We want to bid on the mowing tenders that water boards and road authorities put out. Their crews still walk steep banks behind a mower, and people slip. What they ask for is a small remote-controlled tracked lawn mower, with the operator standing safely at the top or bottom. Reckon on about 400 a year. The lowest compliant bid usually wins, so parts and labour have to stay under €4,500. Their own workshops do the repairs, with parts from the general trade.

It should cut 550 mm wide with the blade at 3,000 rpm. Cutting height is set from the transmitter, at least from 30 to 130 mm. It has to work on 35 degree banks in any direction, drive at 3 km/h or more, and stay put when the sticks are released. Crews are out all day with no mains, but the van can carry whatever it runs on. Electrics are 24 V, like the rest of their plant, for a total electric load of 1,700 W. Expect wet grass, rain, dust and hidden stones.

It must pass a 1,050 mm gate and stand in a van bay 1,000 mm long and 650 mm high. Keep it under 170 kg, because it gets winched up a ramp. The tender calls for ISO 5395. On top of that, the blade must stand still within 3 s of pressing stop or losing the radio signal, and nothing may start again by itself afterwards.

## Design

**What a 35 degree bank asks for**

I size everything at the 170 kg limit, a weight of 1,668 N. Along a 35 degree slope that is 957 N. With a tenth of the weight added for rolling, the tracks must pull about 1,120 N together. Across the slope the same 957 N pushes sideways, so I let 480 N of it reach one idler. The worst vertical case is the whole machine standing on one idler.

First comes the energy. A 550 mm blade can use 13 N m at 3,000 rpm, which is 4.1 kW. Four hours of that from batteries is 16 kWh, over 100 kg of cells at 150 Wh/kg. That breaks both the mass and the price. So a petrol engine turns the blade. Driving the tracks from it too would need hydraulics or two clutched gearboxes. Electric track motors steer directly from the radio, so the engine also drives a 28 V, 1,500 W generator by belt, with a small 24 V battery as buffer.

A deck ahead of the tracks would trim closer to edges. But the deck is 627 mm long and the tracks 828 mm, so the machine would be about 1.45 m long against a 1.0 m bay. The deck therefore hangs between the tracks. The price is an uncut strip of 190 mm on each side, from the blade's circle to the track's outer edge.

**Tracks and their drive**

The tracks are bought rubber, 135 mm wide with 32 links of 60 mm pitch. Each runs round two idlers 608 mm apart, a middle roller, and a sprocket raised to 310 mm. A sprocket at ground level would put its motor in the deck's way. Up here the motor's underside is at 298 mm, 43 mm above the deck at its highest.

Ten teeth move the track 600 mm a turn, so 100 rpm gives 3.6 km/h. The pull acts at a radius of 95 mm: 560 N per track needs 53 N m. An 800 W motor on a 30:1 gearbox gives 65 N m rated and 130 N m peak, the reserve for turning. At peak the track pulls 1,370 N. The overhung sprocket turns that into 1,370 × 80.5/50.5 = 2.2 kN on the gearbox's 30 × 55 × 13 output bearing. The gear mesh adds about 1.1 kN there, and the sum of 3.3 kN is still well within the 8.3 kN static rating of a 6006, the bearing of that size. The drive key then sees 10.4 kN on 72 mm², or 144 MPa. A spring-applied 4 N m brake on each rotor holds 120 N m at the sprocket. That is 2,500 N for both, against 957 N.

The wheels are 160 mm with a 24 mm rim that runs in the 28 mm gap between the guide horns. At 2,400 wheels a year a sand-casting pattern pays, so they are cast iron with only hub, seats and rim turned. Each has two sealed 6204 bearings. With all the weight on one idler, its 20 mm C45 axle bends at 834 N × 25.5 mm / 785 mm³ = 27 MPa. The idlers slide 20 mm each way on M10 screws.

**A frame without press tools**

At 400 machines a year and this price, dies for the steelwork don't pay. A frame of tubes would need many mitred joints. I use laser-cut, folded sheet. Each side is one 4 mm S235 plate, with its top folded into a rail and its foot into a shelf that sits on the track beam. The beam is a folded channel, 85 mm wide. An angle of 2 mm sheet closes the corner of plate and shelf into a 58 × 45 mm torsion box, and two gussets flank each gearmotor. The battery shelf, with its bulkhead, ties both sides together low down, where the tracks try to spread.

**Raising 41 kg and keeping it level**

Deck, engine and generator come to about 41 kg. Four parallel 190 mm arms carry them, and a tie rod on each side links the front and rear cranks so that the deck stays level. A swing of 45 degrees covers 20 to 150 mm. The load is worst at the top, where the arms lie almost flat: 402 N × 189 mm = 76 N m. The actuators push there on a 61 mm lever, so each gives 625 N of its rated 1,000 N. At the bottom it is 350 N. One central actuator would have to stand where the engine is, so there is one on each rail, and a cross tube keeps the two in step. The 55 mm stroke takes 8 s at 7 mm/s, and the self-locking screws hold the height.

**Blade, stones and stopping**

The blade sits directly on the crankshaft. A clutch would cost money and height; without one, the blade turns whenever the engine runs. It is 4 mm 42CrMo4, laser cut, bent, hardened and ground. Two soft 4 mm pins drive it. They shear at about 2 × 12.6 mm² × 400 MPa × 26 mm = 260 N m, and clamping friction adds some 90 N m, so a stone should cost only two pins. Those 350 N m put 350,000 / 3,068 = 114 MPa of shear in the 25 mm crankshaft; the engine's maker must confirm that it bears this with its keyway and the sideways blow.

Skirts and aprons reach 8 mm below the cutting plane all round, where ISO 5395 asks for 3. Rubber flaps, cut on a steel-rule die, hang 7 mm lower at front and rear.

Stopping relies on a spring-applied 5 N m flywheel brake, held off by a solenoid. Blade, flywheel and generator rotor come to about 0.043 kg m², so 0.043 × 314 / 5 = 2.7 s before the engine's own drag helps.

**Wiring that fails dead**

Two 12 V, 12 Ah lead-acid blocks feed a 125 A fuse, a 200 A contactor and one controller per track. The coils of starter solenoid, lift relays and flywheel brake hang on one rail behind the stop button and a relay that holds itself. The contactor's coil follows that rail 1.5 s late, through a timer relay on the control board, so that the tracks can slow down first. After a stop, that rail stays dead until someone presses reset, and the sticks must then be at neutral. The model doesn't show yet what opens the relay when the radio signal is lost or stop is pressed on the transmitter; the control board needs a watchdog output for it. The battery leads pass through three grommets in the rear box's floor; every other lead out of the box ends in one of nine keyed plugs. Leads to the deck hang in free loops, over 60 mm longer than the lowest cut needs.

**Putting it together and taking it apart**

The frame is welded and coated, then gets its wheels, gearmotors, sprockets and guards. The tracks are levered on with the idlers drawn in. The lift shaft and the rear cranks follow. The deck is built on a bench, brought in from below and hung on four pins; then the actuators and tie rods go in. Bumper, lamps, the pre-wired box, the batteries, the lid and the cover come last. In service, the blade comes off with one bolt and the batteries slide out once a two-screw door and the two screws of their strap are undone. Wheel bearings, belt, shear pins and all bolts but the four turned pivot bolts are standard trade sizes.

**Check against the brief**

- Cut 550 mm at 3,000 rpm: the width is met, as the blade's corners sweep 550 mm. The speed is the engine's rated one, but it isn't held when thick grass and the generator both load the engine fully. The engine must give 4.1 + 1.7 = 5.8 kW plus belt and generator losses; mass, height, lift, tipping and blade brake must then be reworked.
- Cutting height: met, 20 to 150 mm from the transmitter, where 30 to 130 is asked. There is no height sensor, so the operator judges heights in between by eye.
- Speed: met forward, 3.6 km/h at rated motor speed against 3; reverse waits for the tipping test.
- 35 degree banks: pull and holding are met by calculation. I estimate tipping at 55 degrees forward and sideways, but only 43.5 backward with the deck at the top. Tipping, grip on wet grass and the engine's lubrication at that angle are to be tested. Braking at tan 43.5° × cos 35° − sin 35° = 0.2 g while backing down would tip it, as would driving off uphill that hard, so the controllers ramp every start and stop at half of that, 0.1 g, as the angle is only estimated. From 1 m/s a stop then takes 1 s; the track brakes drop after it, at the latest when the timer opens the contactor at 1.5 s. The blade brake drops at once, since 2.7 + 1.5 = 4.2 s would be too long. If the supply fails, the track brakes drop without a ramp, so reverse speed must be held to what the tipping test shows to be safe. The model that follows doesn't have the bigger engine and generator, the dump resistor, the stiffer beam support, the watchdog output, the reworked sprocket guard, the safeguard against a locked actuator and the winch eye yet; these and the reverse speed hold up its release.
- Size: met, 930 mm wide, 883 mm long over bumper bolts and frame, 573 mm high with the deck up, against 1,050, 1,000 and 650. The bigger engine may stand 650 − 573 = 77 mm taller.
- Mass under 170 kg: the specification carries 153.5 kg, my tally of the groups. That passes as drawn, but the bigger engine and generator, the dump resistor, the stiffer beam support, the reworked sprocket guard, the winch eye and any stronger cross tube must share the 170 − 153.5 = 16.5 kg that are left. The tally must be redone with them, and the first machine must be weighed. The front member still needs an eye for the winch hook.
- Blade stop in 3 s: 2.7 s calculated, but only for the present engine and generator. That leaves 0.3 s to notice a lost signal and drop relay and solenoid; these delays have still to be added up, and the watchdog output that must start this stop is still missing. To be tested with the bigger ones, as are loss of signal, restart and the rest of ISO 5395.
- 1,700 W at 24 V: missed as a steady load, met for a time. The generator gives 1,500 W, and the 288 Wh battery covers the missing 200 W for 1.4 h at best. The generator must give the full 1,700 W, which is 61 A at 28 V; its belt and 70 A fuse must be checked for that.
- A day without mains: will be met with petrol from a can, once the generator carries the full load.
- Rain and dust: gasket, filters and drains are there; to be tested.
- Workshop repair: partly met. Engine, gearmotors, tracks, bearings and belt are trade parts; blade, sprockets, wheels, flaps and control board must come from us. Drawings go out with every machine, so that local shops can cut sprockets and flaps; may the rest come from us?
- €4,500: not costed. Parts and labour must be added up, bigger engine and generator included, before we bid. Folded sheet, the clutchless blade and bought drives serve it.

The weak spots are my own trade-offs. At full output the generator takes over 1.5 kW of the 4.4 kW that I count on from the engine (14 N m at 3,000 rpm), so thick grass on a climb will slow the blade. Downhill, 957 − 167 = 790 N at 1 m/s can send up to 790 W back into small batteries with no dump resistor. Overcharged, they can burst, so one for 790 W must be fitted; its switch, its cooling and a place away from the fuel have still to be worked out. I estimate that 480 N sideways at a front idler spreads the track by about 5 mm, with a local peak near the steel's yield; that needs a test. The beam's support must be stiffened until it keeps the usual 1.5 against yield. If one actuator locks while the other pulls, the cross tube can take a permanent set. Either a current limit must stop both, or the tube must be made stronger; neither is drawn. The sprocket guard follows the sprocket to 8 mm from the track, because a plate over the lower rear quarter alone would leave both places open where the track runs on. It can't come nearer, as a slack run sags towards it. Where the teeth enter a tight run, 98 − 80 = 18 mm stay open and a finger still fits, so the key must be out before anyone touches a track. ISO 13857 asks for 120 mm behind a slot that wide, and the sprocket lies only about 35 mm behind the guard, so the guard must be reworked before release. Whether that is enough for ISO 5395 is to be tested.

design.py (build123d, millimetres) builds the pieces and their assembly, and ends with product, the parts list, where each made piece names the folder of its shop programs. Part 1 of 4:

FILE: design.py
"""Remote-controlled tracked slope mower, 550 mm cut. Front toward -y; copy 1 of a pair is at -x, copy 2 at +x."""
from functools import cache
from math import acos, asin, atan2, cos, degrees, dist, hypot, radians, sin, sqrt, tan

from build123d import *


SIDES = (-1, 1)
CLEAR = {3: 3.4, 4: 4.5, 6: 6.6, 8: 9, 10: 11}  # clearance holes, ISO 273 medium
CLINCH_HOLE = {3: 4.2, 4: 5.4, 6: 8.7}  # for the M3 standoff and the M4 and M6 clinch nuts
PLATE, SHEET, THIN, LEVER_T = 4, 3, 2, 6  # steel thicknesses; the inside radius of a bend is one thickness
TAB, TAB_PLAY, WELD_GAP = 20, 0.2, 0.5  # tabs locate welded plates in cut slots; a plate that goes between two walls has this gap

# Rubber track 135 x 60 x 32
TRACK_X, TRACK_W, LINKS = 397.5, 135, 32
BAND_T, LUG_H, HORN_H, HORN_GAP, HORN_W = 14, 16, 20, 28, 12
POCKET_L, POCKET_W, POCKET_H = 32, 16, 11  # drive pockets between the steel cores
SEAM_W, SEAM_H, CORE_L, CORE_W, CORE_H = 1.5, 1, 26, 30, 2  # the mould's seam along the middle; the hump over each core

# Wheels and track beam
WHEEL_D, RIM_W, RIM_T, WEB_T, HUB_D, HUB_W = 160, 24, 9, 7, 60, 52
AXLE_Z = WHEEL_D / 2 + BAND_T + LUG_H
BEAM_Y, IDLER_Y = -3, 304  # middle roller; idlers to either side of it
BEAM_W, BEAM_L, BEAM_UP, BEAM_DOWN, WHEEL_SLOT = 85, 684, 38, 32, 30
BEAM_TOP_L, DIAPHRAGM_Y = 644, 190  # the top ends short of the walls, so that the guide horns pass with the idlers drawn in
AXLE_D, AXLE_L, TENSION_TRAVEL = 20, 134, 20
BEARING_D, BEARING_W, SPACER_D, SPACER_L = 47, 14, 28, 16  # 6204
SPACER_BORE, BEARING_SEAT_D = AXLE_D + 0.3, BEARING_D - 0.02  # N7 round the turning outer rings
SHOULDER_D, SHOULDER_W = 41, 16  # between the outer rings
SEAT = SHOULDER_W / 2 + BEARING_W  # outer face of each bearing
TENSION_X, TENSION_Y, TENSION_L, TENSION_LUG_W, TENSION_LUG_H = 56, 200, 170, 25, 40
GUARD_Y, GUARD_H, GUARD_BOLT_X, GUARD_BOLT_Y, GUARD_TAB = (152, 285), 178, 23.5, (135, 235), 80
GUARD_GAP = 8  # to the track where it lies on the sprocket; a slack run comes no nearer

# Track drive
DRIVE_Y, DRIVE_Z, TEETH, ROOT_R, TOOTH_H, SPROCKET_T = 160, 310, 10, 88, 10, 10
TOOTH_TIP_W, TOOTH_FLANK = 21, 8  # flanks this steep hold the peak pull with 40 N in the slack run
SHAFT_D, KEY_W, KEY_H, KEYWAY = 25, 8, 7, 15.8  # DIN 6885 key on gearmotor and crankshaft
FLANGE_D, FLANGE_T, PILOT_D, BOLT_CIRCLE, DRIVE_HUB_L = 88, 12, 42, 68, 40  # sprocket hub
HUB_BOLTS = [(BOLT_CIRCLE / 2 * cos(radians(a)), BOLT_CIRCLE / 2 * sin(radians(a))) for a in range(45, 360, 90)]
END_WASHER_D = 32
MOTOR_UP, MOTOR_D, SHIELD_D, GEAR_CASE_D = 42, 104, 108, 124
CASE_T, EAR_T = 16, 22  # the case stays 8 inboard of the track's edge, which floats 3
LAYSHAFT_AT, GEAR_STAGES = (33.6, 40.4), (6, 5)  # 12 and 72 teeth of module 0.8, 14 and 70 of module 1.25
MOTOR_LEAD_UP = 44.5  # the lead leaves the end shield above the brake
GEAR_BOLTS = [(-72, -20), (-40, -60), (40, -60), (72, -20)]

# Frame
FRAME_X, RAIL_W, RAIL_Z, RAIL_LOW, LIP_LOW, LIP_END = 306, 36, 322, 255, 288, 60
FRONT_Y, REAR_Y = -400, 455
SHELF_Z, SHELF_X, SHELF_Y = AXLE_Z + BEAM_UP, 378, (-321, BEAM_Y + BEAM_TOP_L / 2)
TAIL_Y, TAIL_W = 423, 15  # behind the beam the shelf runs on as a narrow flange, inboard of the track
BRACE_W, BRACE_H, BRACE_Y = 58, 45, (-235, 313)  # closes the corner of plate and shelf into a torsion box
NOTCH_W, NOTCH_Z = 104, 292
GUSSET_Y, GUSSET_W, GUSSET_H = (DRIVE_Y - 95, DRIVE_Y + 95), 54, 85  # they flank the gearmotor and take the track's pull
MEMBER_W, MEMBER_H = 55, 40
MEMBER_RELIEF_X, MEMBER_RELIEF_H = 60, 18  # the rear flange is cut back where the lowered engine comes near
MEMBER_Y = FRONT_Y + MEMBER_W / 2
TUBE, TUBE_Y, TUBE_Z = 40, 435, 294  # rear cross tube
TUBE_L, DRAIN_D = 2 * (FRAME_X - PLATE), 8
BAY_Y, BAY_Z, BAY_TOP, BAY_LIP = (312, 420), 157, 312, 26  # the battery shelf, which ties the side plates together down to the beams
RAIL_BOLT_X = 285

# Deck lift
PIVOT_Y, PIVOT_Z, LIFT_SPAN = -267, 292, 292
PIVOT_D, BUSH_D, BUSH_L, BUSH_FLANGE, PIVOT_TUBE_D, PIVOT_TUBE_L, END_PLAY = 14, 18, 14, 2, 25, 43, 0.5
SHIM_D, SHIM_T = 20, 2  # DIN 988 at each end of a pivot tube; 0 to 4 are fitted, to suit the weldments
PIVOT_AF, PIVOT_HEAD, PIVOT_THREAD_L = 22, 8, 22
LEAN, PIN_R, CROSS_R, CROSS_D, CROSS_WALL = 19, 72, 120, 20, 3
ARM_L, ARM_BUSH_D, BUSH_TIGHT = 190, 10, 0.04  # the bushes are s7 in reamed H7 seats
PIN_HOLE, LUG_HOLE, LUG_UP, LUG_W, LUG_R = 8.2, 8.4, 22, 36, 13
LEVER_HOLE, CRANK_HOLE = PIVOT_D + 0.2, 10.2  # for the pivot bolt's journal and thread
OUTER_X = FRAME_X + BUSH_FLANGE + SHIM_T + END_PLAY + LEVER_T / 2
CRANK_X = FRAME_X - PIVOT_TUBE_L - BUSH_FLANGE - SHIM_T - END_PLAY - LEVER_T / 2
DECK_LUG_X = (LEVER_T + PLATE) / 2 + 1.5  # to either side of a crank
CROSS_L = 2 * OUTER_X + LEVER_T + 6
CLEVIS_W, CLEVIS_L, TIE_THREAD_L = 16, 48, 28  # DIN 71752 G8 x 32
TIE_L = LIFT_SPAN - 2 * (CLEVIS_L - 12)
ACTUATOR_X, ACTUATOR_Y, EYE_W, ACTUATOR_BODY, PIN_SPACER_D, PIN_SPACER_L = 287, -62, 14, 168, 14, 16
PIN_SPACER_BORE = 8.5

# Deck and cutter
CUT_D, CUT_NOW, CUT_RANGE = 550, 115, (20, 150)
ENGINE_Y, DECK_Z, DECK_X, DECK_Y, DECK_TAPER_Y = -10, 220, 285, (-327, 300), 170
SKIRT_H = 113  # skirts and aprons close the blade in all round, to 8 under the cutting plane (ISO 5395 asks 3)
RIB_H, RIB_X, RIB_Y, CROSS_RIB_TAB_X, LONG_RIB_TAB_Y = 45, 104, -118, 180, (-40, 200)  # under engine and generator
FLAP_W, FLAP_H, FLAP_T, FLAP_BOLT_X, FLAP_BOLT_DOWN = 534, 117, 4, (-252, 0, 252), 20
FLAP_TOP, FLAP_R = FLAP_BOLT_DOWN - SHEET, 5
ENGINE_BOLTS = [(101.5 * cos(radians(a)), 101.5 * sin(radians(a))) for a in (-90, 30, 150)]  # 203 mm circle
GENERATOR_Y, GENERATOR_BOLT_X, GENERATOR_SHAFT_D, BELT_TRAVEL = 210, 76, 17, 30
PULLEY_D, PULLEY_W, PULLEY_TOP = (104, 74), 20, -12  # SPZ, datum diameters 100 and 70
GROOVE_W, GROOVE_H, GROOVE_ANGLE, BELT_H = 9.7, 11, (38, 34), 8  # ISO 4183, SPZ: the narrower angle is for datum diameters up to 80
BLADE_T, BLADE_W, EDGE_L, EDGE_ANGLE, WING_L, WING_ANGLE = 4, 56, 130, 30, 90, 30
BLADE_TOP = CUT_NOW + BLADE_T - DECK_Z
BLADE_HUB_L, BLADE_FLANGE_D, BLADE_FLANGE_T, BOSS_D = PULLEY_TOP - PULLEY_W - BLADE_TOP, 64, 10, 42
CRANK_END, BLADE_BOLT_L = -76, 55
SHEAR_PIN_D, SHEAR_PIN_X, BLADE_PLAY = 4, 26, 0.3  # pins and friction let go at about 350 N m, under half of what the crankshaft bears
SHEAR_PIN_GRIP_D = 4.04  # over the ridges of the pin's grooved half as they sit in the hub, drawn smooth
BELT_GUARD_X, BELT_GUARD_Y, BELT_GUARD_H, BELT_GUARD_BOLT_X, BELT_GUARD_BOLT_Y = 62, (-88, 272), 49, 76, (-62, 130)
ARM_DROP = PIVOT_Z - DECK_Z - LUG_UP
ARM_END = (sqrt(ARM_L**2 - ARM_DROP**2), -ARM_DROP)  # from the pivot, as the next two below
PIN_AT = (-PIN_R * sin(radians(LEAN)), PIN_R * cos(radians(LEAN)))
CROSS_AT = (-CROSS_R * sin(radians(LEAN)), CROSS_R * cos(radians(LEAN)))
DECK_LUG_Y = [PIVOT_Y + y + ARM_END[0] - ENGINE_Y for y in (0, LIFT_SPAN)]

# Engine: 223 cc vertical shaft, measured from the crankshaft on the deck
CROWN_Y, CROWN_Z, CROWN_R = 40, 293, (540, 340)  # top of the shroud: its summit, its radius along and across
SHROUD_LOW, SHROUD_WAIST, SHROUD_TUCK, CYLINDER_Z = 185, 208, 0.95, 133
TANK_Y, TANK_Z, FUEL_CAP_AT = (84, 148), (160, 254), (88, 116)
OIL_FILLER, OIL_KNEE, OIL_CAP_AT = (-70, -5, 62), (-147, -14, 165), (-154, -14, 195)
FLYWHEEL_D, BRAKE_TURN, BRAKE_LEAD_R = 164, 30, 121
BRAKE_LEAD_AT = (-BRAKE_LEAD_R * cos(radians(BRAKE_TURN)), -BRAKE_LEAD_R * sin(radians(BRAKE_TURN)))
SHROUD_PLAN = [(78, -220, 45), (124, -140, 120), (139, -55, 250), (120, 80, 10), (70, 84, 14), (45, 126, 12), (16, 139, 12)]

# Front
BUMPER_H, BUMPER_D, BUMPER_X, BUMPER_R, BUMPER_END_Y, BUMPER_BOLT_X = 40, 20, 405, 75, -282, (-258, -218, 218, 258)
BUMPER_Z, BUMPER_END = RAIL_Z - BUMPER_H / 2, BUMPER_END_Y - FRONT_Y + BUMPER_D / 2
BUMPER_SPACER_L, BUMPER_SPACER_HOLE = BUMPER_D - THIN, 14.5  # inside the tube, so that its bolts clamp solid steel
HOOD_X, HOOD_H, HOOD_D, STRIP_BOLT_X = (152, 288), 112, 57, 100
SLOT_X, SLOT_SKEW, SLOT_H, SLOT_Z = (162, 270), 10, 27, (36, 75)
LAMP_X, LAMP_Z, LAMP_W, LAMP_H, LED_PITCH = 222, 68, 100, 72, (30, 36)

# Cover and electrical box
COVER_X, COVER_Y, COVER_Z, COVER_H, COVER_R = 300, (86, 283), 465, 26, 40
ENGINE_NOTCH = (-150, 188, 148)
LEG_W, LEG_OFFSET, LEG_Y = 22, 36, (82, 243)
BOX_X, BOX_Y, BOX_H, BOX_RIDGE_Y, BOX_SLOPE, LID_LIP = 302, (288, 452), 145, 368, 42, 24
LID_PLAY, LID_FRONT_LIP = 1, 14
LID_X, LID_Y = BOX_X + THIN + LID_PLAY, (BOX_Y[0] - LID_PLAY, BOX_Y[1] + LID_PLAY)  # inside its lips
GASKET_W, GASKET_T, GASKET_GAP = 10, 6, 4  # foam under the lid, squeezed a third by the walls' edges
BOX_BOLT_Y, BOX_DRAINS = (302, 400), ((255, 303), (255, 437), (130, 437))
VENT_AT, FAN_W, FAN_T, FAN_HOLES = (362, 51), 80, 25, 71.5
FAN_BORE, FILTER_T = 76, 10
FAN_SCREWS = [(y * FAN_HOLES / 2, z * FAN_HOLES / 2) for y, z in ((-1, -1), (-1, 1), (1, -1))]  # the fourth corner lies behind the lid's cheek
LID_SCREWS = ((300, 130), (421, 77))  # through each cheek; they hold the lid down in shear, and are run in only until their heads touch
STOP_AT, AERIAL_AT, PANEL_HOLE = (-88, 328), (21, 325), 22.3  # IEC 60947-5-1 mounting hole
PANEL = {"key": (0, 26, 19, 40), "gauge": (70, 62, 28, 28), "fault": (-70, 62, 12, 28), "reset": (-130, 62, 19, 32), "charge": (130, 62, 16, 28)}  # x, way down the slope, thread, depth
SOCKETS = {"generator": ([-115], 88, 30), "starter": ([115], 88, 30), "motor": ([-165, 165], DRIVE_Z + MOTOR_UP + MOTOR_LEAD_UP - RAIL_Z, 30),
           "brake": ([-190], 102, 16), "lift": ([-222, 222], 102, 16), "lamp": ([-252, 252], 102, 16)}  # in the front wall: x, z, thread
PANEL_PLAY, SOCKET_DEPTH, SOCKET_FLANGE, SOCKET_NOSE, PLUG_L = 0.3, 20, 3, 12, {16: 42, 30: 52}
BATTERY, POST_INSET, POST_H = (151, 99, 98), (18, 15), 5  # 12 V 12 Ah block with bolt terminals
BATTERY_Y, BATTERY_Z, BAY_DRAIN = BAY_Y[0] + THIN + BATTERY[1] / 2, BAY_Z + THIN, (240, 326)
STRAP_Y, STRAP_W, STRAP_BOLT_X = 355, 30, 176
PAD_T, PAD_GAP = 10, 7  # foam in strap and door takes up the 1.5 by which batteries differ
DOOR_X, DOOR_Z, DOOR_SCREW = 175, (BAY_Z + THIN - BAY_LIP, TUBE_Z - TUBE / 2 - 2), (140, 144)
GROMMET_X, GROMMET_Y, GROMMET_HOLE, GROMMET_BORE = (-165, BATTERY[0] - POST_INSET[0], 165), BATTERY_Y + BATTERY[1] / 2 - POST_INSET[1], 14, 8  # battery leads
BOARD_L, BOARD_W, BOARD_R, BOARD_T, BOARD_Y, STANDOFF_H = 190, 48, 2, 1.6, 421, 10
UNIT_ROW_Y = 345
UNITS = {"controller": (216, 372, 62), "contactor": (-55, UNIT_ROW_Y, 34), "solenoid": (5, UNIT_ROW_Y, 32), "branch fuses": (68, UNIT_ROW_Y, 42), "fuse": (133, UNIT_ROW_Y, 33),
         "receiver": (-266, 366, 30)}  # x, y, and how far its ears lie ahead and behind
BOARD_HOLES = [(x, y) for x in (-90, 0, 90) for y in (-19, 19)]
PLUG_ROWS = {-17: {"lifts": -72.5, "coils": -21, "fan": 45, "lamps": 72}, 17: {"panel": -25, "tracks": 16.6, "receiver": 33, "key": 54, "supply": 77}}  # on the board
PLUGS = {name: (x, y) for y, row in PLUG_ROWS.items() for name, x in row.items()}
FLOOR_Z = RAIL_Z + THIN


# ---------------------------------------------------------------- features used by many pieces

def tangents(circles):
    """For circles (x, y, r) in anticlockwise order: the angle at which a taut band leaves each."""
    following = circles[1:] + circles[:1]
    return [degrees(atan2(b[1] - a[1], b[0] - a[0]) - acos((a[2] - b[2]) / dist(a[:2], b[:2]))) for a, b in zip(circles, following)]


def band_path(circles, grow=0):
    """The line of a taut band round the circles, `grow` outside them."""
    leaves = tangents(circles)
    on = lambda c, a: (c[0] + (c[2] + grow) * cos(radians(a)), c[1] + (c[2] + grow) * sin(radians(a)))
    with BuildLine() as path:
        for k, c in enumerate(circles):
            CenterArc(c[:2], c[2] + grow, leaves[k - 1], (leaves[k] - leaves[k - 1]) % 360)
            Line(on(c, leaves[k]), on(circles[(k + 1) % len(circles)], leaves[k]))
    return Wire(path.edges())


def hull(circles, grow=0):
    return Face(band_path(circles, grow))


def outline(*corners):
    """A face through the corners (x, y); a third number rounds that corner."""
    with BuildSketch() as face:
        Polygon(*[c[:2] for c in corners], align=None)
        for c in corners:
            if len(c) > 2:
                fillet(face.vertices().sort_by_distance((c[0], c[1], 0))[0], c[2])
    return face.sketch


def symmetric(half):
    """The corners of an outline whose +x half is given."""
    return [*half, *[(-c[0], *c[1:]) for c in half[::-1]]]


def half_section(*corners):
    """The section (radius, z) of a round piece."""
    return Plane.XZ * outline(*corners)


def flange(a, b, out, fold, t, leg, angle=90, radius=None):
    """A bend and its flat leg on the edge a-b of a sheet's inner face: the sheet runs on toward `out` and turns toward `fold`."""
    r, turn = radius or t, radians(angle)
    end = lambda rr, far: (rr * sin(turn) + far * cos(turn), r - rr * cos(turn) + far * sin(turn))
    with BuildPart() as bent:
        with BuildSketch(Plane(a, x_dir=out, z_dir=Vector(out).cross(Vector(fold)))):
            with BuildLine():
                CenterArc((0, r), r, -90, angle)
                CenterArc((0, r), r + t, -90, angle)
                Line((0, 0), (0, -t))
                Polyline(end(r, 0), end(r, leg), end(r + t, leg), end(r + t, 0))
            make_face()
        extrude(amount=dist(a, b), dir=(Vector(b) - Vector(a)).normalized())
    return bent.part


def block(x, y, z, edge=0, mode=Mode.ADD):
    """Adds a box that spans x, y and z, with all edges rounded by `edge`."""
    box = Solid.make_box(*(abs(s[1] - s[0]) for s in (x, y, z)), Plane((min(x), min(y), min(z))))
    add(box.fillet(edge, box.edges()) if edge else box, mode=mode)


def drum(d, a, b, edge=0, mode=Mode.ADD):
    """Adds a cylinder from a to b, with both rims rounded by `edge`."""
    round_bar = Solid.make_cylinder(d / 2, dist(a, b), Plane(a, z_dir=Vector(b) - Vector(a)))
    add(round_bar.fillet(edge, round_bar.edges().filter_by(GeomType.CIRCLE)) if edge else round_bar, mode=mode)


def bore(d, a, b):
    drum(d, a, b, mode=Mode.SUBTRACT)


def hexagon(af, z0, z1):
    """A hexagon with its corners chamfered at both ends."""
    corner = af / sqrt(3)
    drop = min(0.8 * (corner - af / 2), (z1 - z0) / 4)
    with BuildPart() as head:
        with BuildSketch(Plane.XY.offset(z0)):
            RegularPolygon(corner, 6)
        extrude(amount=z1 - z0)
        revolve(half_section((0, z0), (af / 2, z0), (corner + 0.01, z0 + drop), (corner + 0.01, z1 - drop), (af / 2, z1), (0, z1)), Axis.Z, mode=Mode.INTERSECT)
    return head.part


def shank(d, length):
    tip = min(0.12 * d, 0.6)
    return half_section((0, 0), (d / 2, 0), (d / 2, tip - length), (d / 2 - tip, -length), (0, -length))


def keyway(width, reach, z0, z1):
    block((0, reach), (-width / 2, width / 2), (z0, z1), mode=Mode.SUBTRACT)


def key_seat(d, width, depth, z0, z1):
    """The round-ended seat of a parallel key in a shaft along z."""
    with BuildSketch(Plane.YZ.offset(d / 2 - depth)) as seat:
        with Locations((0, (z0 + z1) / 2)):
            SlotOverall(z1 - z0, width, rotation=90)
    return seat.sketch


# ---------------------------------------------------------------- frame

@cache
def make_side_plate():
    """The +x side; x = 0 is its outer face. The top is folded into a C rail, the foot into a shelf on the track beam."""
    top, foot, under = RAIL_Z - 2 * PLATE, SHELF_Z + 2 * PLATE, RAIL_Z - PLATE
    notch = (DRIVE_Y - NOTCH_W / 2, DRIVE_Y + NOTCH_W / 2)
    lip_bend, shelf = 2 * PLATE - RAIL_W, SHELF_X - FRAME_X
    with BuildPart() as plate:
        with BuildSketch(Plane.YZ):
            add(outline((FRONT_Y, top), (FRONT_Y, RAIL_LOW), (-235, RAIL_LOW, 12), (-235, 215, 20), (SHELF_Y[0], 180, 10), (SHELF_Y[0], foot),
                        (TAIL_Y, foot), (TAIL_Y, 225, 20), (REAR_Y, RAIL_LOW, 10), (REAR_Y, top),
                        (notch[1], top), (notch[1], NOTCH_Z, 16), (notch[0], NOTCH_Z, 16), (notch[0], top)))
            with Locations(*[(DRIVE_Y + y, DRIVE_Z + z) for y, z in GEAR_BOLTS]):
                Circle(CLEAR[8] / 2, mode=Mode.SUBTRACT)
        extrude(amount=PLATE, dir=(-1, 0, 0))
        for y0, y1 in ((FRONT_Y, notch[0]), (notch[1], REAR_Y)):
            add(flange((-PLATE, y0, top), (-PLATE, y1, top), (0, 0, 1), (-1, 0, 0), PLATE, RAIL_W - 2 * PLATE))
        block((-RAIL_W, lip_bend), (FRONT_Y, LIP_END + PLATE), (under, RAIL_Z), mode=Mode.SUBTRACT)
        add(flange((lip_bend, FRONT_Y, under), (lip_bend, LIP_END, under), (-1, 0, 0), (0, 0, -1), PLATE, top - LIP_LOW))
        add(flange((0, SHELF_Y[0], foot), (0, TAIL_Y, foot), (0, 0, -1), (1, 0, 0), PLATE, shelf - PLATE))
        behind_beam = outline((shelf, SHELF_Y[1]), (shelf, TAIL_Y), (TAIL_W, TAIL_Y), (TAIL_W, SHELF_Y[1] + 26, 40), (shelf - 20, SHELF_Y[1], 10))
        extrude(Plane.XY.offset(SHELF_Z) * behind_beam, PLATE, dir=(0, 0, 1), mode=Mode.SUBTRACT)
        for y in (PIVOT_Y, PIVOT_Y + LIFT_SPAN):
            bore(PIVOT_TUBE_D + 0.4, (0, y, PIVOT_Z), (-RAIL_W, y, PIVOT_Z))
        for y in (*LEG_Y, *BOX_BOLT_Y):
            bore(CLEAR[8], (RAIL_BOLT_X - FRAME_X, y, under), (RAIL_BOLT_X - FRAME_X, y, RAIL_Z))
    return plate.part


def mirrored(piece):
    with BuildPart() as other:
        add(mirror(piece, Plane.YZ, mode=Mode.PRIVATE))
    return other.part


def make_side_plate_left():
    return mirrored(make_side_plate())


def make_front_member():
    """An inverted channel; z = 0 is its top."""
    x, y = FRAME_X - RAIL_W, MEMBER_W / 2 - 2 * SHEET
    with BuildPart() as member:
        block((-x, x), (-y, y), (-SHEET, 0))
        for s in SIDES:
            add(flange((-x, s * y, -SHEET), (x, s * y, -SHEET), (0, s, 0), (0, 0, -1), SHEET, MEMBER_H - 2 * SHEET))
            for hole_x in (STRIP_BOLT_X, LAMP_X):
                bore(CLEAR[8], (s * hole_x, 0, 0), (s * hole_x, 0, -SHEET))
        relief = outline(*symmetric([(MEMBER_RELIEF_X + 20, -MEMBER_H), (MEMBER_RELIEF_X, -MEMBER_RELIEF_H, 10)]))
        extrude(Plane.XZ * relief, MEMBER_W, dir=(0, 1, 0), mode=Mode.SUBTRACT)
        for hole_x in BUMPER_BOLT_X:
            bore(CLEAR[8], (hole_x, 0, BUMPER_Z - RAIL_Z), (hole_x, -MEMBER_W, BUMPER_Z - RAIL_Z))
    return member.part


def make_cross_member():
    with BuildPart() as tube:
        with BuildSketch(Plane.YZ):
            RectangleRounded(TUBE, TUBE, 2 * THIN)
            RectangleRounded(TUBE - 2 * THIN, TUBE - 2 * THIN, THIN, mode=Mode.SUBTRACT)
        extrude(amount=TUBE_L / 2, both=True)
        bore(DRAIN_D, (0, 0, 0), (0, 0, -TUBE))
    return tube.part


def make_battery_shelf():
    """Bulkhead and floor in one, welded between the side plates"""
    bend, x, floor = 2 * THIN, TUBE_L / 2, BAY_Z + THIN
    front, rear, flange_x = BAY_Y[0] + bend, BAY_Y[1] - bend, FRAME_X - RAIL_W - THIN
    with BuildPart() as shelf:
        with BuildSketch(Plane.XY.offset(BAY_Z)):
            with Locations((0, (front + rear) / 2)):
                Rectangle(TUBE_L, rear - front)
            for d, hole_x, y in ((CLEAR[6], STRAP_BOLT_X, STRAP_Y), (DRAIN_D, *BAY_DRAIN)):
                with Locations((-hole_x, y), (hole_x, y)):
                    Circle(d / 2, mode=Mode.SUBTRACT)
        extrude(amount=THIN)
        add(flange((-x, front, floor), (x, front, floor), (0, -1, 0), (0, 0, 1), THIN, BAY_TOP - BAY_Z - 2 * bend))
        add(flange((-flange_x, BAY_Y[0], BAY_TOP - bend), (flange_x, BAY_Y[0], BAY_TOP - bend), (0, 0, 1), (0, -1, 0), THIN, 15))
        add(flange((-x, rear, BAY_Z), (x, rear, BAY_Z), (0, 1, 0), (0, 0, -1), THIN, BAY_LIP - bend))
        for s in SIDES:
            bore(CLINCH_HOLE[6], (s * DOOR_SCREW[0], rear, DOOR_SCREW[1]), (s * DOOR_SCREW[0], BAY_Y[1], DOOR_SCREW[1]))
    return shelf.part


def make_shelf_brace():
    """An angle; the origin is the middle of the top edge that meets the side plate"""
    x, y = BRACE_W - 2 * THIN, (BRACE_Y[1] - BRACE_Y[0]) / 2
    with BuildPart() as brace:
        block((0, x), (-y, y), (-THIN, 0))
        add(flange((x, -y, -THIN), (x, y, -THIN), (1, 0, 0), (0, 0, -1), THIN, BRACE_H - 2 * THIN))
    return brace.part


def make_brace_cap():
    """Its lower corner is left open as vent and drain"""
    x, y = BRACE_W - THIN, BRACE_H - THIN
    with BuildPart() as cap:
        extrude(outline((8, 0), (x, 0), (x, y, THIN), (0, y), (0, 8)), PLATE, dir=(0, 0, 1))
    return cap.part


def make_gusset():
    with BuildPart() as gusset:
        extrude(outline((6, 0), (GUSSET_W, 0), (GUSSET_W, 8), (8, GUSSET_H), (0, GUSSET_H), (0, 6)), PLATE, dir=(0, 0, 1))
    return gusset.part


def make_track_beam():
    """An inverted channel round the middle roller's axle. The idlers slide into its forked ends."""
    x, y, top_end, under = BEAM_W / 2 - 2 * PLATE, BEAM_L / 2, BEAM_TOP_L / 2, BEAM_UP - PLATE
    with BuildPart() as beam:
        with BuildSketch(Plane.XY.offset(under)):
            Rectangle(2 * x, BEAM_TOP_L)
            SlotOverall(WHEEL_D + 10, WHEEL_SLOT, rotation=90, mode=Mode.SUBTRACT)
            with Locations((0, -IDLER_Y), (0, IDLER_Y)):
                SlotOverall(WHEEL_D + 2 * TENSION_TRAVEL, WHEEL_SLOT, rotation=90, mode=Mode.SUBTRACT)
            with Locations(*[(s * GUARD_BOLT_X, hole_y - BEAM_Y) for s in SIDES for hole_y in GUARD_BOLT_Y]):
                Circle(CLEAR[6] / 2, mode=Mode.SUBTRACT)
        extrude(amount=PLATE)
        for s in SIDES:
            add(flange((s * x, -top_end, under), (s * x, top_end, under), (s, 0, 0), (0, 0, -1), PLATE, BEAM_UP + BEAM_DOWN - 2 * PLATE))
            block((s * (x + PLATE), s * BEAM_W / 2), (-y, y), (-BEAM_DOWN, under - 1.5 * PLATE))
        fillet(beam.edges().group_by(Axis.Z)[0].filter_by(Axis.X), 18)
        with BuildSketch(Plane.YZ):
            Circle(CLEAR[10] / 2)
            with Locations((-y, 0), (y, 0)):
                SlotCenterToCenter(2 * (y - IDLER_Y + TENSION_TRAVEL), AXLE_D + 0.4)
        extrude(amount=BEAM_W, both=True, mode=Mode.SUBTRACT)
    return beam.part


def make_beam_diaphragm():
    """Keeps the channel square beside each idler; y = 0 is its top edge"""
    x, low = BEAM_W / 2 - PLATE - WELD_GAP, 2.5 * PLATE - BEAM_UP - BEAM_DOWN
    with BuildPart() as diaphragm:
        extrude(outline(*symmetric([(x - 6, 0), (x, -6), (x, low)])), SHEET, dir=(0, 0, 1))
    return diaphragm.part


def make_tension_lug():
    half = TENSION_LUG_H / 2
    with BuildPart() as lug:
        with BuildSketch():
            add(outline((0, -half), (TENSION_LUG_W, -half, 6), (TENSION_LUG_W, half, 6), (0, half)))
            with Locations((TENSION_X - BEAM_W / 2, 0)):
                Circle(CLEAR[10] / 2, mode=Mode.SUBTRACT)
        extrude(amount=LEVER_T)
    return lug.part


def make_pin_lug():
    """Stands in pairs on the rails; the origin is its hole."""
    with BuildPart() as lug:
        with BuildSketch():
            add(hull([(0, 0, LUG_R), (0, -2 * LUG_UP, LUG_W - LUG_R)]))
            split(bisect_by=Plane.XZ.offset(LUG_UP), keep=Keep.BOTTOM)
            Circle(LUG_HOLE / 2, mode=Mode.SUBTRACT)
        extrude(amount=PLATE)
    return lug.part


def make_deck_lug():
    with BuildPart() as lug:
        add(make_pin_lug())
        block((-TAB / 2, TAB / 2), (-LUG_UP - SHEET, -LUG_UP), (0, PLATE))
    return lug.part


def sleeve(outside, inside, length, edge=0.5):
    with BuildPart() as ring:
        Cylinder(outside / 2, length, align=(Align.CENTER, Align.CENTER, Align.MIN))
        Hole(inside / 2)
        chamfer(ring.edges().filter_by(GeomType.CIRCLE), edge)
    return ring.part


def make_pivot_tube():
    return sleeve(PIVOT_TUBE_D, BUSH_D, PIVOT_TUBE_L)


# ---------------------------------------------------------------- running gear

HUB_STEP, RIM_EDGE = 11, (1, 2.5)  # the hub is turned down to this step; the rim's edges, deep and wide
WHEEL_WEB = [(HUB_D / 2 + 3, HUB_STEP), (HUB_D / 2 + 3.4, WEB_T / 2, 4), (WHEEL_D / 2 - RIM_T - 0.5, WEB_T / 2, 4), (WHEEL_D / 2 - RIM_T, RIM_W / 2, 2)]  # as cast


def make_wheel():
    """Idler and middle roller. Its narrow rim runs between the track's guide horns. A bearing is pressed in from each side, up to the shoulder."""
    seat, end, hub, rim = BEARING_SEAT_D / 2, HUB_W / 2, HUB_D / 2, WHEEL_D / 2
    upper = [(SHOULDER_D / 2, SHOULDER_W / 2), (seat, SHOULDER_W / 2), (seat, end - 0.5), (seat + 0.5, end), (hub - 0.5, end), (hub, end - 0.5), (hub, HUB_STEP), *WHEEL_WEB,
             (rim - RIM_EDGE[0], RIM_W / 2), (rim, RIM_W / 2 - RIM_EDGE[1])]
    with BuildPart() as wheel:
        revolve(half_section(*upper, *[(c[0], -c[1], *c[2:]) for c in upper[::-1]]), Axis.Z)
    return wheel.part


AXLE_FIT = AXLE_D - 0.02  # g6 in the bearings' standing inner rings


def axle(length):
    with BuildPart() as bar:
        Cylinder(AXLE_FIT / 2, length)
        chamfer(bar.edges().filter_by(GeomType.CIRCLE), 1)
    return bar.part


def make_idler_axle():
    with BuildPart() as bar:
        add(axle(AXLE_L))
        for s in SIDES:
            bore(10, (0, -AXLE_D, s * TENSION_X), (0, AXLE_D, s * TENSION_X))  # M10 for the tension screws
    return bar.part


ROLLER_AXLE_L, ROLLER_TAP = BEAM_W - 2 * PLATE, 24


def make_roller_axle():
    with BuildPart() as bar:
        add(axle(ROLLER_AXLE_L))
        for s in SIDES:
            bore(10, (0, 0, s * ROLLER_AXLE_L / 2), (0, 0, s * (ROLLER_AXLE_L / 2 - ROLLER_TAP)))  # M10
            bore(8.5, (0, 0, s * ROLLER_AXLE_L / 2), (0, 0, s * (ROLLER_AXLE_L / 2 - ROLLER_TAP - 5)))
    return bar.part


def make_wheel_spacer():
    return sleeve(SPACER_D, SPACER_BORE, SPACER_L)


def make_sprocket():
    tip, root = TOOTH_TIP_W / 2, TOOTH_TIP_W / 2 + (TOOTH_H + 3) * tan(radians(TOOTH_FLANK))
    with BuildPart() as sprocket:
        with BuildSketch():
            Circle(ROOT_R)
            with PolarLocations(ROOT_R, TEETH):
                add(outline((-3, -root), (TOOTH_H, -tip, 2), (TOOTH_H, tip, 2), (-3, root)))
            Circle(PILOT_D / 2 + 0.15, mode=Mode.SUBTRACT)
            with Locations(*HUB_BOLTS):
                Circle(CLEAR[8] / 2, mode=Mode.SUBTRACT)
            with PolarLocations(0, 4):
                SlotArc(Edge.make_circle(62, start_angle=-22, end_angle=22), 24, mode=Mode.SUBTRACT)
        extrude(amount=SPROCKET_T)
    return sprocket.part


def make_sprocket_hub():
    r, pilot, seat = FLANGE_D / 2, PILOT_D / 2, SHAFT_D / 2
    with BuildPart() as hub:
        revolve(half_section((seat + 0.5, 0), (r - 1, 0), (r, 1), (r, FLANGE_T - 1), (r - 1, FLANGE_T), (pilot, FLANGE_T), (pilot, DRIVE_HUB_L - 1), (pilot - 1, DRIVE_HUB_L),
                             (seat + 0.5, DRIVE_HUB_L), (seat, DRIVE_HUB_L - 0.5), (seat, 0.5)), Axis.Z)
        keyway(KEY_W, KEYWAY, 0, DRIVE_HUB_L)
        with Locations(*HUB_BOLTS):
            Hole(4)  # M8
    return hub.part


def make_end_washer():
    with BuildPart() as washer:
        with BuildSketch():
            Circle(END_WASHER_D / 2)
            Circle(CLEAR[10] / 2, mode=Mode.SUBTRACT)
        extrude(amount=PLATE)
    return washer.part


@cache
def make_sprocket_guard():
    """The +x guard; x = 0 is its outer face, z = 0 the top of the beam."""
    front, rear = GUARD_Y
    bend, hole_x, reach = 2 * SHEET, GUARD_BOLT_X - BEAM_W / 2, 30
    with BuildPart() as guard:
        with BuildSketch(Plane.YZ):
            add(outline((front + bend, bend), (rear, bend), (rear, 60, 20), (225, GUARD_H, 15), (front + bend, GUARD_H, 10)))
            with Locations((DRIVE_Y, DRIVE_Z - SHELF_Z)):
                Circle(ROOT_R - GUARD_GAP)  # reaches both places where the track runs onto the sprocket
            add(outline((0, 0), (front + bend, 0), (front + bend, 118, 3), (0, 118)), mode=Mode.SUBTRACT)  # leaves room for the front bend
        extrude(amount=SHEET, dir=(-1, 0, 0))
        add(flange((-SHEET, front + bend, bend), (-SHEET, front + bend, 112), (0, -1, 0), (-1, 0, 0), SHEET, reach - bend))
        add(flange((-bend - 3, front, bend), (-reach, front, bend), (0, 0, -1), (0, -1, 0), SHEET, 26))
        add(flange(*[(-SHEET, GUARD_BOLT_Y[1] + s * GUARD_TAB / 2, bend) for s in SIDES], (0, 0, -1), (-1, 0, 0), SHEET, reach - bend - 2))
        for y in GUARD_BOLT_Y:
            bore(CLEAR[6], (hole_x, y, 0), (hole_x, y, SHEET))
    return guard.part


def make_sprocket_guard_left():
    return mirrored(make_sprocket_guard())


# ---------------------------------------------------------------- deck lift

def lever(upper_end, pivot_hole, pin_hole=PIN_HOLE, arm=True):
    """A lever plate in its working position; the origin is the pivot, x runs rearward."""
    with BuildPart() as plate:
        with BuildSketch():
            add(hull([(0, 0, 17), upper_end]))
            if arm:
                add(hull([(0, 0, 17), (*ARM_END, 12)]))
                fillet(vertices().sort_by_distance((15, 15, 0))[0], 12)
                with Locations(ARM_END):
                    Circle(ARM_BUSH_D / 2, mode=Mode.SUBTRACT)
            Circle(pivot_hole / 2, mode=Mode.SUBTRACT)
            with Locations(PIN_AT):
                Circle(pin_hole / 2, mode=Mode.SUBTRACT)
            if upper_end[:2] == CROSS_AT:
                with Locations(CROSS_AT):
                    Circle(CROSS_D / 2 + 0.15, mode=Mode.SUBTRACT)
        extrude(amount=LEVER_T)
    return plate.part


def make_outer_lever():
    return lever((*CROSS_AT, 17), LEVER_HOLE, 8, arm=False)  # M8: the lever pin is locked in it


def make_front_crank():
    return lever((*CROSS_AT, 17), CRANK_HOLE)


def make_rear_crank():
    return lever((*PIN_AT, 13), CRANK_HOLE)


def make_lift_tube():
    with BuildPart() as tube:
        with BuildSketch(Plane.YZ):
            Circle(CROSS_D / 2)
            Circle(CROSS_D / 2 - CROSS_WALL, mode=Mode.SUBTRACT)
        extrude(amount=CROSS_L / 2, both=True)
    return tube.part


JOURNAL_D, RELIEF_D, RELIEF_AT = PIVOT_D - 0.06, 7.8, 3
REAR_SHOULDER = PIVOT_TUBE_L + 2 * (BUSH_FLANGE + SHIM_T + END_PLAY)
FRONT_SHOULDER = REAR_SHOULDER + LEVER_T


def pivot_bolt(shoulder):
    """Runs in the bronze bushes; its nut clamps the crank against the shoulder."""
    r, tip = JOURNAL_D / 2, -shoulder - PIVOT_THREAD_L
    relief = -shoulder - RELIEF_AT
    with BuildPart() as bolt:
        add(hexagon(PIVOT_AF, 0, PIVOT_HEAD))
        revolve(half_section((0, 0), (r, 0), (r, 0.5 - shoulder), (r - 0.5, -shoulder), (5, -shoulder), (5, relief), (RELIEF_D / 2, relief), (RELIEF_D / 2, relief - 3),
                             (5, relief - 3), (5, tip + 1), (4, tip), (0, tip)), Axis.Z)
    return bolt.part


def make_front_pivot_bolt():
    return pivot_bolt(FRONT_SHOULDER)


def make_rear_pivot_bolt():
    return pivot_bolt(REAR_SHOULDER)


def make_tie_rod():
    with BuildPart() as rod:
        Cylinder(4, TIE_L)  # M8 at both ends
        chamfer(rod.edges().filter_by(GeomType.CIRCLE), 0.5)
    return rod.part


def make_pin_spacer():
    return sleeve(PIN_SPACER_D, PIN_SPACER_BORE, PIN_SPACER_L)


# ---------------------------------------------------------------- deck and cutter

SKIRT_X, APRON_X = DECK_X - SHEET, FLAP_W / 2 - SHEET  # the skirt's inner face: beside the blade, and at its ends


def make_deck():
    """Top and both aprons. The origin is the crankshaft's axis on the top face."""
    bend = 2 * SHEET
    front, rear = DECK_Y[0] + bend, DECK_Y[1] - bend
    with BuildPart() as deck:
        with BuildSketch():
            Polygon(*symmetric([(APRON_X, front), (SKIRT_X, -DECK_TAPER_Y), (SKIRT_X, DECK_TAPER_Y), (APRON_X, rear)]), align=None)
            Circle(30, mode=Mode.SUBTRACT)  # takes the engine's spigot
            with Locations(*ENGINE_BOLTS):
                Circle(CLEAR[8] / 2, mode=Mode.SUBTRACT)
            with Locations((0, GENERATOR_Y)):
                SlotCenterToCenter(BELT_TRAVEL, 36, rotation=90, mode=Mode.SUBTRACT)
                with GridLocations(2 * GENERATOR_BOLT_X, 0, 2, 1):
                    SlotCenterToCenter(BELT_TRAVEL, CLEAR[8], rotation=90, mode=Mode.SUBTRACT)
            with Locations(*[(s * BELT_GUARD_BOLT_X, y) for s in SIDES for y in BELT_GUARD_BOLT_Y]):
                Circle(CLEAR[6] / 2, mode=Mode.SUBTRACT)
            for s in SIDES:  # slots for the tabs of lugs and ribs
                with Locations(*[(s * CRANK_X + k * DECK_LUG_X, y) for k in SIDES for y in DECK_LUG_Y]):
                    Rectangle(PLATE + 2 * TAB_PLAY, TAB + 2 * TAB_PLAY, mode=Mode.SUBTRACT)
                with Locations(*[(s * RIB_X, y) for y in LONG_RIB_TAB_Y], Pos(s * CROSS_RIB_TAB_X, RIB_Y) * Rot(0, 0, 90)):
                    Rectangle(SHEET + 2 * TAB_PLAY, TAB + 2 * TAB_PLAY, mode=Mode.SUBTRACT)
        extrude(amount=-SHEET)
        for s, y in zip(SIDES, (front, rear)):
            add(flange((-APRON_X, y, -SHEET), (APRON_X, y, -SHEET), (0, s, 0), (0, 0, -1), SHEET, SKIRT_H - bend))
        for hole_x in FLAP_BOLT_X:
            bore(CLEAR[6], (hole_x, DECK_Y[0], -FLAP_BOLT_DOWN), (hole_x, DECK_Y[1], -FLAP_BOLT_DOWN))
    return deck.part


def make_deck_skirt():
    """One strip for a whole side, welded to the top and both aprons. x runs rearward from the crankshaft; z = 0 is its inner face."""
    tuck, half = SKIRT_X - APRON_X, SKIRT_H / 2
    with BuildPart() as skirt:
        for s, end in zip(SIDES, DECK_Y):
            run = abs(end) - DECK_TAPER_Y
            angle = atan2(tuck, run)
            setback = SHEET * tan(angle / 2)
            bend_x = s * (DECK_TAPER_Y - setback)
            block((0, bend_x), (-half, half), (-SHEET, 0))
            add(flange((bend_x, -half, 0), (bend_x, half, 0), (s, 0, 0), (0, 0, 1), SHEET, hypot(run, tuck) - setback - WELD_GAP, degrees(angle)))
    return skirt.part


def rib(start, end, tabs):
    """Stands on edge under the deck, whose top face is y = 0"""
    low, relief = -SHEET - RIB_H, 2 * SHEET
    with BuildPart() as plate:
        with BuildSketch():
            add(outline((start, low), (end, low), (end, -SHEET - relief), (end - relief, -SHEET), (start + relief, -SHEET), (start, -SHEET - relief)))
            with Locations(*[(x, -SHEET) for x in tabs]):
                Rectangle(TAB, 2 * SHEET)
        extrude(amount=SHEET, dir=(0, 0, 1))
    return plate.part


def make_cross_rib():
    return rib(-SKIRT_X, SKIRT_X, (-CROSS_RIB_TAB_X, CROSS_RIB_TAB_X))


def make_long_rib():
    return rib(RIB_Y + SHEET / 2, DECK_Y[1] - SHEET - WELD_GAP, LONG_RIB_TAB_Y)


def make_flap():
    """The origin is its middle bolt hole."""
    with BuildPart() as flap:
        with BuildSketch():
            with Locations((0, FLAP_TOP - FLAP_H / 2)):
                RectangleRounded(FLAP_W, FLAP_H, FLAP_R)
            with Locations(*[(x, 0) for x in FLAP_BOLT_X]):
                Circle(CLEAR[6] / 2, mode=Mode.SUBTRACT)
        extrude(amount=FLAP_T)
    return flap.part


def make_belt_guard():
    """A pan under the belt, which closes round the blade hub's boss"""
    bend = 2 * THIN
    x, front, rear, leg = BELT_GUARD_X - bend, BELT_GUARD_Y[0] + bend, BELT_GUARD_Y[1] - bend, BELT_GUARD_H - 2 * bend
    floor = THIN - BELT_GUARD_H
    with BuildPart() as guard:
        block((-x, x), (front, rear), (-BELT_GUARD_H, floor))
        for d, y in ((BOSS_D + 4, 0), (DRAIN_D, rear - 12)):
            bore(d, (0, y, floor), (0, y, -BELT_GUARD_H))
        for s, y in zip(SIDES, (front, rear)):
            add(flange((-x, y, floor), (x, y, floor), (0, s, 0), (0, 0, 1), THIN, leg))
            add(flange((s * x, front, floor), (s * x, rear, floor), (s, 0, 0), (0, 0, 1), THIN, leg))
            for tab_y in BELT_GUARD_BOLT_Y:
                add(flange((s * BELT_GUARD_X, tab_y - 20, -bend), (s * BELT_GUARD_X, tab_y + 20, -bend), (0, 0, 1), (s, 0, 0), THIN, 22))
                bore(CLEAR[6], (s * BELT_GUARD_BOLT_X, tab_y, 0), (s * BELT_GUARD_BOLT_X, tab_y, -THIN))
    return guard.part


def make_blade_hub():
    """z = 0 bears on the blade. One bolt clamps blade, hub and pulley against the crankshaft's shoulder."""
    r, boss, seat = BLADE_FLANGE_D / 2, BOSS_D / 2, SHAFT_D / 2
    with BuildPart() as hub:
        revolve(half_section((seat + 0.5, 0), (r - 1, 0), (r, 1), (r, BLADE_FLANGE_T - 1), (r - 1, BLADE_FLANGE_T), (boss, BLADE_FLANGE_T), (boss, BLADE_HUB_L - 1), (boss - 1, BLADE_HUB_L),
                             (seat + 0.5, BLADE_HUB_L), (seat, BLADE_HUB_L - 0.5), (seat, 0.5)), Axis.Z)
        keyway(KEY_W, KEYWAY, 0, BLADE_HUB_L)
        with PolarLocations(SHEAR_PIN_X, 2):
            Hole(SHEAR_PIN_D / 2)
    return hub.part


GROOVE_FLOOR_W = [GROOVE_W - 2 * GROOVE_H * tan(radians(angle / 2)) for angle in GROOVE_ANGLE]
GENERATOR_KEY_W, GENERATOR_KEYWAY = 5, 10.8


def pulley(d, floor_w, shaft_d, key_w, key_reach):
    r, seat, mid = d / 2, shaft_d / 2, PULLEY_W / 2
    with BuildPart() as wheel:
        revolve(half_section((seat + 0.5, 0), (r - 0.5, 0), (r, 0.5), (r, mid - GROOVE_W / 2), (r - GROOVE_H, mid - floor_w / 2), (r - GROOVE_H, mid + floor_w / 2),
                             (r, mid + GROOVE_W / 2), (r, PULLEY_W - 0.5), (r - 0.5, PULLEY_W), (seat + 0.5, PULLEY_W), (seat, PULLEY_W - 0.5), (seat, 0.5)), Axis.Z)
        keyway(key_w, key_reach, 0, PULLEY_W)
    return wheel.part


def make_engine_pulley():
    return pulley(PULLEY_D[0], GROOVE_FLOOR_W[0], SHAFT_D, KEY_W, KEYWAY)


def make_generator_pulley():
    return pulley(PULLEY_D[1], GROOVE_FLOOR_W[1], GENERATOR_SHAFT_D, GENERATOR_KEY_W, GENERATOR_KEYWAY)


BLADE_TIP = CUT_D / 2 - 1.5  # its corners sweep the cutting circle


def make_blade(sharp=True):
    """Straight, turning clockwise from above: each end has a ground edge ahead and a raised wing behind. z = 0 is its underside."""
    half, wing_y = BLADE_W / 2, 8
    wing_x = BLADE_TIP - WING_L
    end = [(BLADE_TIP, -half), (BLADE_TIP, wing_y), (wing_x - 20, wing_y, 10), (wing_x - 45, half, 10)]
    with BuildPart() as blade:
        with BuildSketch():
            add(outline(*end, *[(-c[0], -c[1], *c[2:]) for c in end]))
            Circle((10 + BLADE_PLAY) / 2, mode=Mode.SUBTRACT)  # centres on the M10 bolt's plain shank
            with PolarLocations(SHEAR_PIN_X, 2):
                SlotCenterToCenter(2, SHEAR_PIN_D + BLADE_PLAY, mode=Mode.SUBTRACT)
        extrude(amount=BLADE_T, dir=(0, 0, 1))
        for s in SIDES:
            add(flange((s * wing_x, s * wing_y, BLADE_T), (s * (BLADE_TIP - 2), s * wing_y, BLADE_T), (0, s, 0), (0, 0, 1), BLADE_T, 20, WING_ANGLE, 2.5 * BLADE_T))
            if sharp:
                run = BLADE_T / tan(radians(EDGE_ANGLE))
                extrude(Plane.YZ.offset(s * BLADE_TIP) * outline((-s * half, 0), (s * (run - half), BLADE_T), (-s * half, BLADE_T)), EDGE_L, dir=(-s, 0, 0), mode=Mode.SUBTRACT)
    return blade.part


# ---------------------------------------------------------------- front, cover and box

def make_bumper():
    """Rectangular tube with both ends swept back; the origin is the middle of its centre line."""
    with BuildPart() as bumper:
        with BuildLine() as path:
            FilletPolyline((-BUMPER_X, BUMPER_END), (-BUMPER_X, 0), (BUMPER_X, 0), (BUMPER_X, BUMPER_END), radius=BUMPER_R)
        with BuildSketch(Plane.XZ.offset(-BUMPER_END)):
            with Locations((-BUMPER_X, 0)):
                RectangleRounded(BUMPER_D, BUMPER_H, 2 * THIN)
                RectangleRounded(BUMPER_D - 2 * THIN, BUMPER_H - 2 * THIN, THIN, mode=Mode.SUBTRACT)
        sweep(path=path.line)
        for x in BUMPER_BOLT_X:
            bore(CLEAR[8], (x, 0, 0), (x, -BUMPER_D, 0))
            bore(BUMPER_SPACER_HOLE, (x, 0, 0), (x, BUMPER_D, 0))
    return bumper.part


def make_bumper_spacer():
    return sleeve(PIN_SPACER_D, PIN_SPACER_BORE, BUMPER_SPACER_L)


def make_lamp_bar():
    """One strip, folded up into a slotted hood over each lamp; y = 0 is its front, z = 0 its underside."""
    bend, (inner, outer) = 2 * THIN, HOOD_X
    foot, top = inner - THIN, HOOD_H - bend
    with BuildPart() as bar:
        block((-foot, foot), (bend, HOOD_D), (0, THIN))
        for s in SIDES:
            add(flange((s * foot, bend, THIN), (s * foot, HOOD_D, THIN), (s, 0, 0), (0, 0, 1), THIN, top - bend))
            add(flange((s * (inner + THIN), bend, top), (s * (inner + THIN), HOOD_D, top), (0, 0, 1), (s, 0, 0), THIN, outer - inner - bend))
            add(flange((s * (inner + bend + 1), bend, HOOD_H - THIN), (s * outer, bend, HOOD_H - THIN), (0, -1, 0), (0, 0, -1), THIN, top - 1))
            block((s * inner, s * outer), (0, THIN), (1, top - 2))  # the face and the wall close the corner between them
            block((s * inner, s * (inner + THIN)), (THIN + 0.4, bend), (bend + 1, top - 2))
            for z in SLOT_Z:
                slot = outline((s * SLOT_X[0], z, 3), (s * SLOT_X[1], z, 3), (s * (SLOT_X[1] + SLOT_SKEW), z + SLOT_H, 3), (s * (SLOT_X[0] + SLOT_SKEW), z + SLOT_H, 3))
                extrude(Plane.XZ * slot, THIN, dir=(0, 1, 0), mode=Mode.SUBTRACT)
            bore(CLEAR[8], (s * STRIP_BOLT_X, MEMBER_W / 2, 0), (s * STRIP_BOLT_X, MEMBER_W / 2, THIN))
    return bar.part


COVER_SCREWS = [(s * x, y) for s in SIDES for x, y in ((RAIL_BOLT_X, LEG_Y[0] + LEG_OFFSET), (RAIL_BOLT_X - LEG_OFFSET, LEG_Y[1]))]
LEG_H = COVER_Z - THIN - RAIL_Z

def make_cover():
    """Notched round the engine; z = 0 is its top."""
    bend, (left, right, deep) = 2 * THIN, ENGINE_NOTCH
    x, front, rear = COVER_X - bend, COVER_Y[0] + bend, COVER_Y[1] - bend
    with BuildPart() as cover:
        with BuildSketch():
            add(outline((-x, front), (left, front, 8), (left, deep, 15), (right, deep, 15), (right, front, 8), (x, front), (x, rear, COVER_R), (-x, rear, COVER_R)))
            with Locations(*COVER_SCREWS):
                Circle(CLEAR[6] / 2, mode=Mode.SUBTRACT)
        extrude(amount=THIN, dir=(0, 0, -1))
        add(flange((COVER_R - x, rear, -THIN), (x - COVER_R, rear, -THIN), (0, 1, 0), (0, 0, -1), THIN, COVER_H - bend))  # stiffens the span behind the engine
        for s, notch in zip(SIDES, (left - 8, right + 8)):
            add(flange((s * x, front + 1, -THIN), (s * x, rear - COVER_R, -THIN), (s, 0, 0), (0, 0, -1), THIN, COVER_H - bend))
            add(flange((s * (x - 1), front, -THIN), (notch, front, -THIN), (0, -1, 0), (0, 0, -1), THIN, COVER_H - bend))
            block((s * (x - 1), s * COVER_X), (COVER_Y[0], COVER_Y[0] + THIN), (-COVER_H, -bend - 2))  # closes the corner
            block((s * (COVER_X - THIN), s * COVER_X), (COVER_Y[0] + THIN + 0.4, front + 1), (-COVER_H, -bend - 2))
    return cover.part


def make_cover_leg():
    """A Z strip; the origin is the hole in its foot, and its top runs toward +y."""
    half, bend, web = LEG_W / 2, 2 * SHEET, LEG_OFFSET / 2
    with BuildPart() as leg:
        block((-half, half), (web, web + SHEET), (bend, LEG_H - bend))
        add(flange((-half, web, bend), (half, web, bend), (0, 0, -1), (0, -1, 0), SHEET, web + 10))
        add(flange((-half, web + SHEET, LEG_H - bend), (half, web + SHEET, LEG_H - bend), (0, 0, 1), (0, 1, 0), SHEET, web + 8))
        bore(CLEAR[8], (0, 0, 0), (0, 0, SHEET))
        bore(CLINCH_HOLE[6], (0, LEG_OFFSET, LEG_H), (0, LEG_OFFSET, LEG_H - SHEET))
    return leg.part


def under_lid(depth, front, rear):
    """The three corners (y, z) of a line that runs `depth` under the lid's top and sloping panel; z = 0 is the box's underside."""
    slope = radians(BOX_SLOPE)
    return [(front, BOX_H - depth), (BOX_RIDGE_Y - depth * tan(slope / 2), BOX_H - depth), (rear, BOX_H - (rear - BOX_RIDGE_Y) * tan(slope) - depth / cos(slope))]


def unit_places(name):
    x, y, _ = UNITS[name]
    return [Pos(s * x, y, 0) * Rot(0, 0, 90) for s in (SIDES if name == "controller" else (1,))]


UNIT_SCREWS = [tuple((place * Pos(s * UNITS[name][2], 0, 0)).position)[:2] for name in UNITS for place in unit_places(name) for s in SIDES]
WALL_TOP = under_lid(THIN + GASKET_GAP, *BOX_Y)


def make_box_tray():
    """Floor, front wall and rear wall; z = 0 is its underside."""
    bend = 2 * THIN
    front, rear = BOX_Y[0] + bend, BOX_Y[1] - bend
    holes = {CLEAR[8]: [(s * RAIL_BOLT_X, y) for s in SIDES for y in BOX_BOLT_Y], GROMMET_HOLE: [(x, GROMMET_Y) for x in GROMMET_X],
             CLINCH_HOLE[4]: UNIT_SCREWS, CLINCH_HOLE[3]: [(x, BOARD_Y + y) for x, y in BOARD_HOLES], DRAIN_D: [(s * x, y) for s in SIDES for x, y in BOX_DRAINS]}
    with BuildPart() as tray:
        with BuildSketch():
            with Locations((0, (front + rear) / 2)):
                Rectangle(2 * BOX_X, rear - front)
            for d, places in holes.items():
                with Locations(*places):
                    Circle(d / 2, mode=Mode.SUBTRACT)
        extrude(amount=THIN)
        for s, y, (_, high) in zip(SIDES, (front, rear), WALL_TOP[::2]):
            add(flange((-BOX_X, y, THIN), (BOX_X, y, THIN), (0, s, 0), (0, 0, 1), THIN, round(high) - bend))
        for places, z, d in SOCKETS.values():
            for x in places:
                bore(d + PANEL_PLAY, (x, BOX_Y[0], z), (x, front, z))
    return tray.part


def box_end(fan):
    with BuildPart() as end:
        with BuildSketch():
            add(outline((BOX_Y[0], 0, 2 * THIN), (BOX_Y[1], 0, 2 * THIN), *WALL_TOP[::-1]))
            with Locations(*LID_SCREWS):
                Circle(CLINCH_HOLE[6] / 2, mode=Mode.SUBTRACT)
            with Locations(VENT_AT):
                with PolarLocations(0, 8, 22.5):
                    add(hull([(11, 0, 2), (33, 0, 5)]), mode=Mode.SUBTRACT)
                if fan:
                    with Locations(*FAN_SCREWS):
                        Circle(CLEAR[4] / 2, mode=Mode.SUBTRACT)
        extrude(amount=THIN, dir=(0, 0, 1))
    return end.part


def make_box_end():
    return box_end(fan=False)


def make_fan_end():
    return box_end(fan=True)


SLOPE = Plane((0, BOX_RIDGE_Y, BOX_H), x_dir=(1, 0, 0), z_dir=(0, sin(radians(BOX_SLOPE)), cos(radians(BOX_SLOPE))))  # the panel's outer face; its y runs downhill
LID_TOP = under_lid(0, LID_Y[0] - THIN, LID_Y[1] + THIN)


def make_box_lid():
    """Front lip, flat top, sloping switch panel and rear lip; z = 0 is the box's underside."""
    bend, x, under, front = 2 * THIN, LID_X, BOX_H - THIN, LID_Y[0] + THIN
    ridge, eave = (bend * tan(radians(a / 2)) for a in (BOX_SLOPE, 90 - BOX_SLOPE))
    panel_end = dist(*LID_TOP[1:]) - eave
    on_panel = lambda px, py: tuple(SLOPE.from_local_coords((px, py, -THIN)))
    with BuildPart() as lid:
        block((-x, x), (front, BOX_RIDGE_Y - ridge), (under, BOX_H))
        add(flange((-x, front, under), (x, front, under), (0, -1, 0), (0, 0, -1), THIN, LID_FRONT_LIP - bend))
        add(flange((-x, BOX_RIDGE_Y - ridge, under), (x, BOX_RIDGE_Y - ridge, under), (0, 1, 0), (0, 0, -1), THIN, panel_end - ridge, BOX_SLOPE))
        add(flange(on_panel(-x, panel_end), on_panel(x, panel_end), SLOPE.y_dir, -SLOPE.z_dir, THIN, LID_LIP - eave, 90 - BOX_SLOPE))
        bore(PANEL_HOLE, (*STOP_AT, under), (*STOP_AT, BOX_H))
        bore(6.5, (*AERIAL_AT, under), (*AERIAL_AT, BOX_H))  # SMA bulkhead
        for px, py, d, _ in PANEL.values():
            bore(d + PANEL_PLAY, on_panel(px, py), tuple(SLOPE.from_local_coords((px, py, 0))))
    return lid.part


def make_lid_cheek():
    """The lid's side lip, unbroken from front to rear; welded on and ground flush."""
    rear, low = LID_TOP[2][0], LID_TOP[2][1] - LID_LIP
    front, ridge, _ = under_lid(LID_LIP, LID_TOP[0][0], rear)
    foot = ridge[0] + (ridge[1] - low) / tan(radians(BOX_SLOPE))
    with BuildPart() as cheek:
        with BuildSketch():
            add(outline((*front, THIN), (*ridge, THIN), (foot, low), (rear, low), *[(*corner, 2 * THIN) for corner in LID_TOP[::-1]]))
            with Locations(*LID_SCREWS):
                Circle(CLEAR[6] / 2, mode=Mode.SUBTRACT)
        extrude(amount=THIN, dir=(0, 0, 1))
    return cheek.part
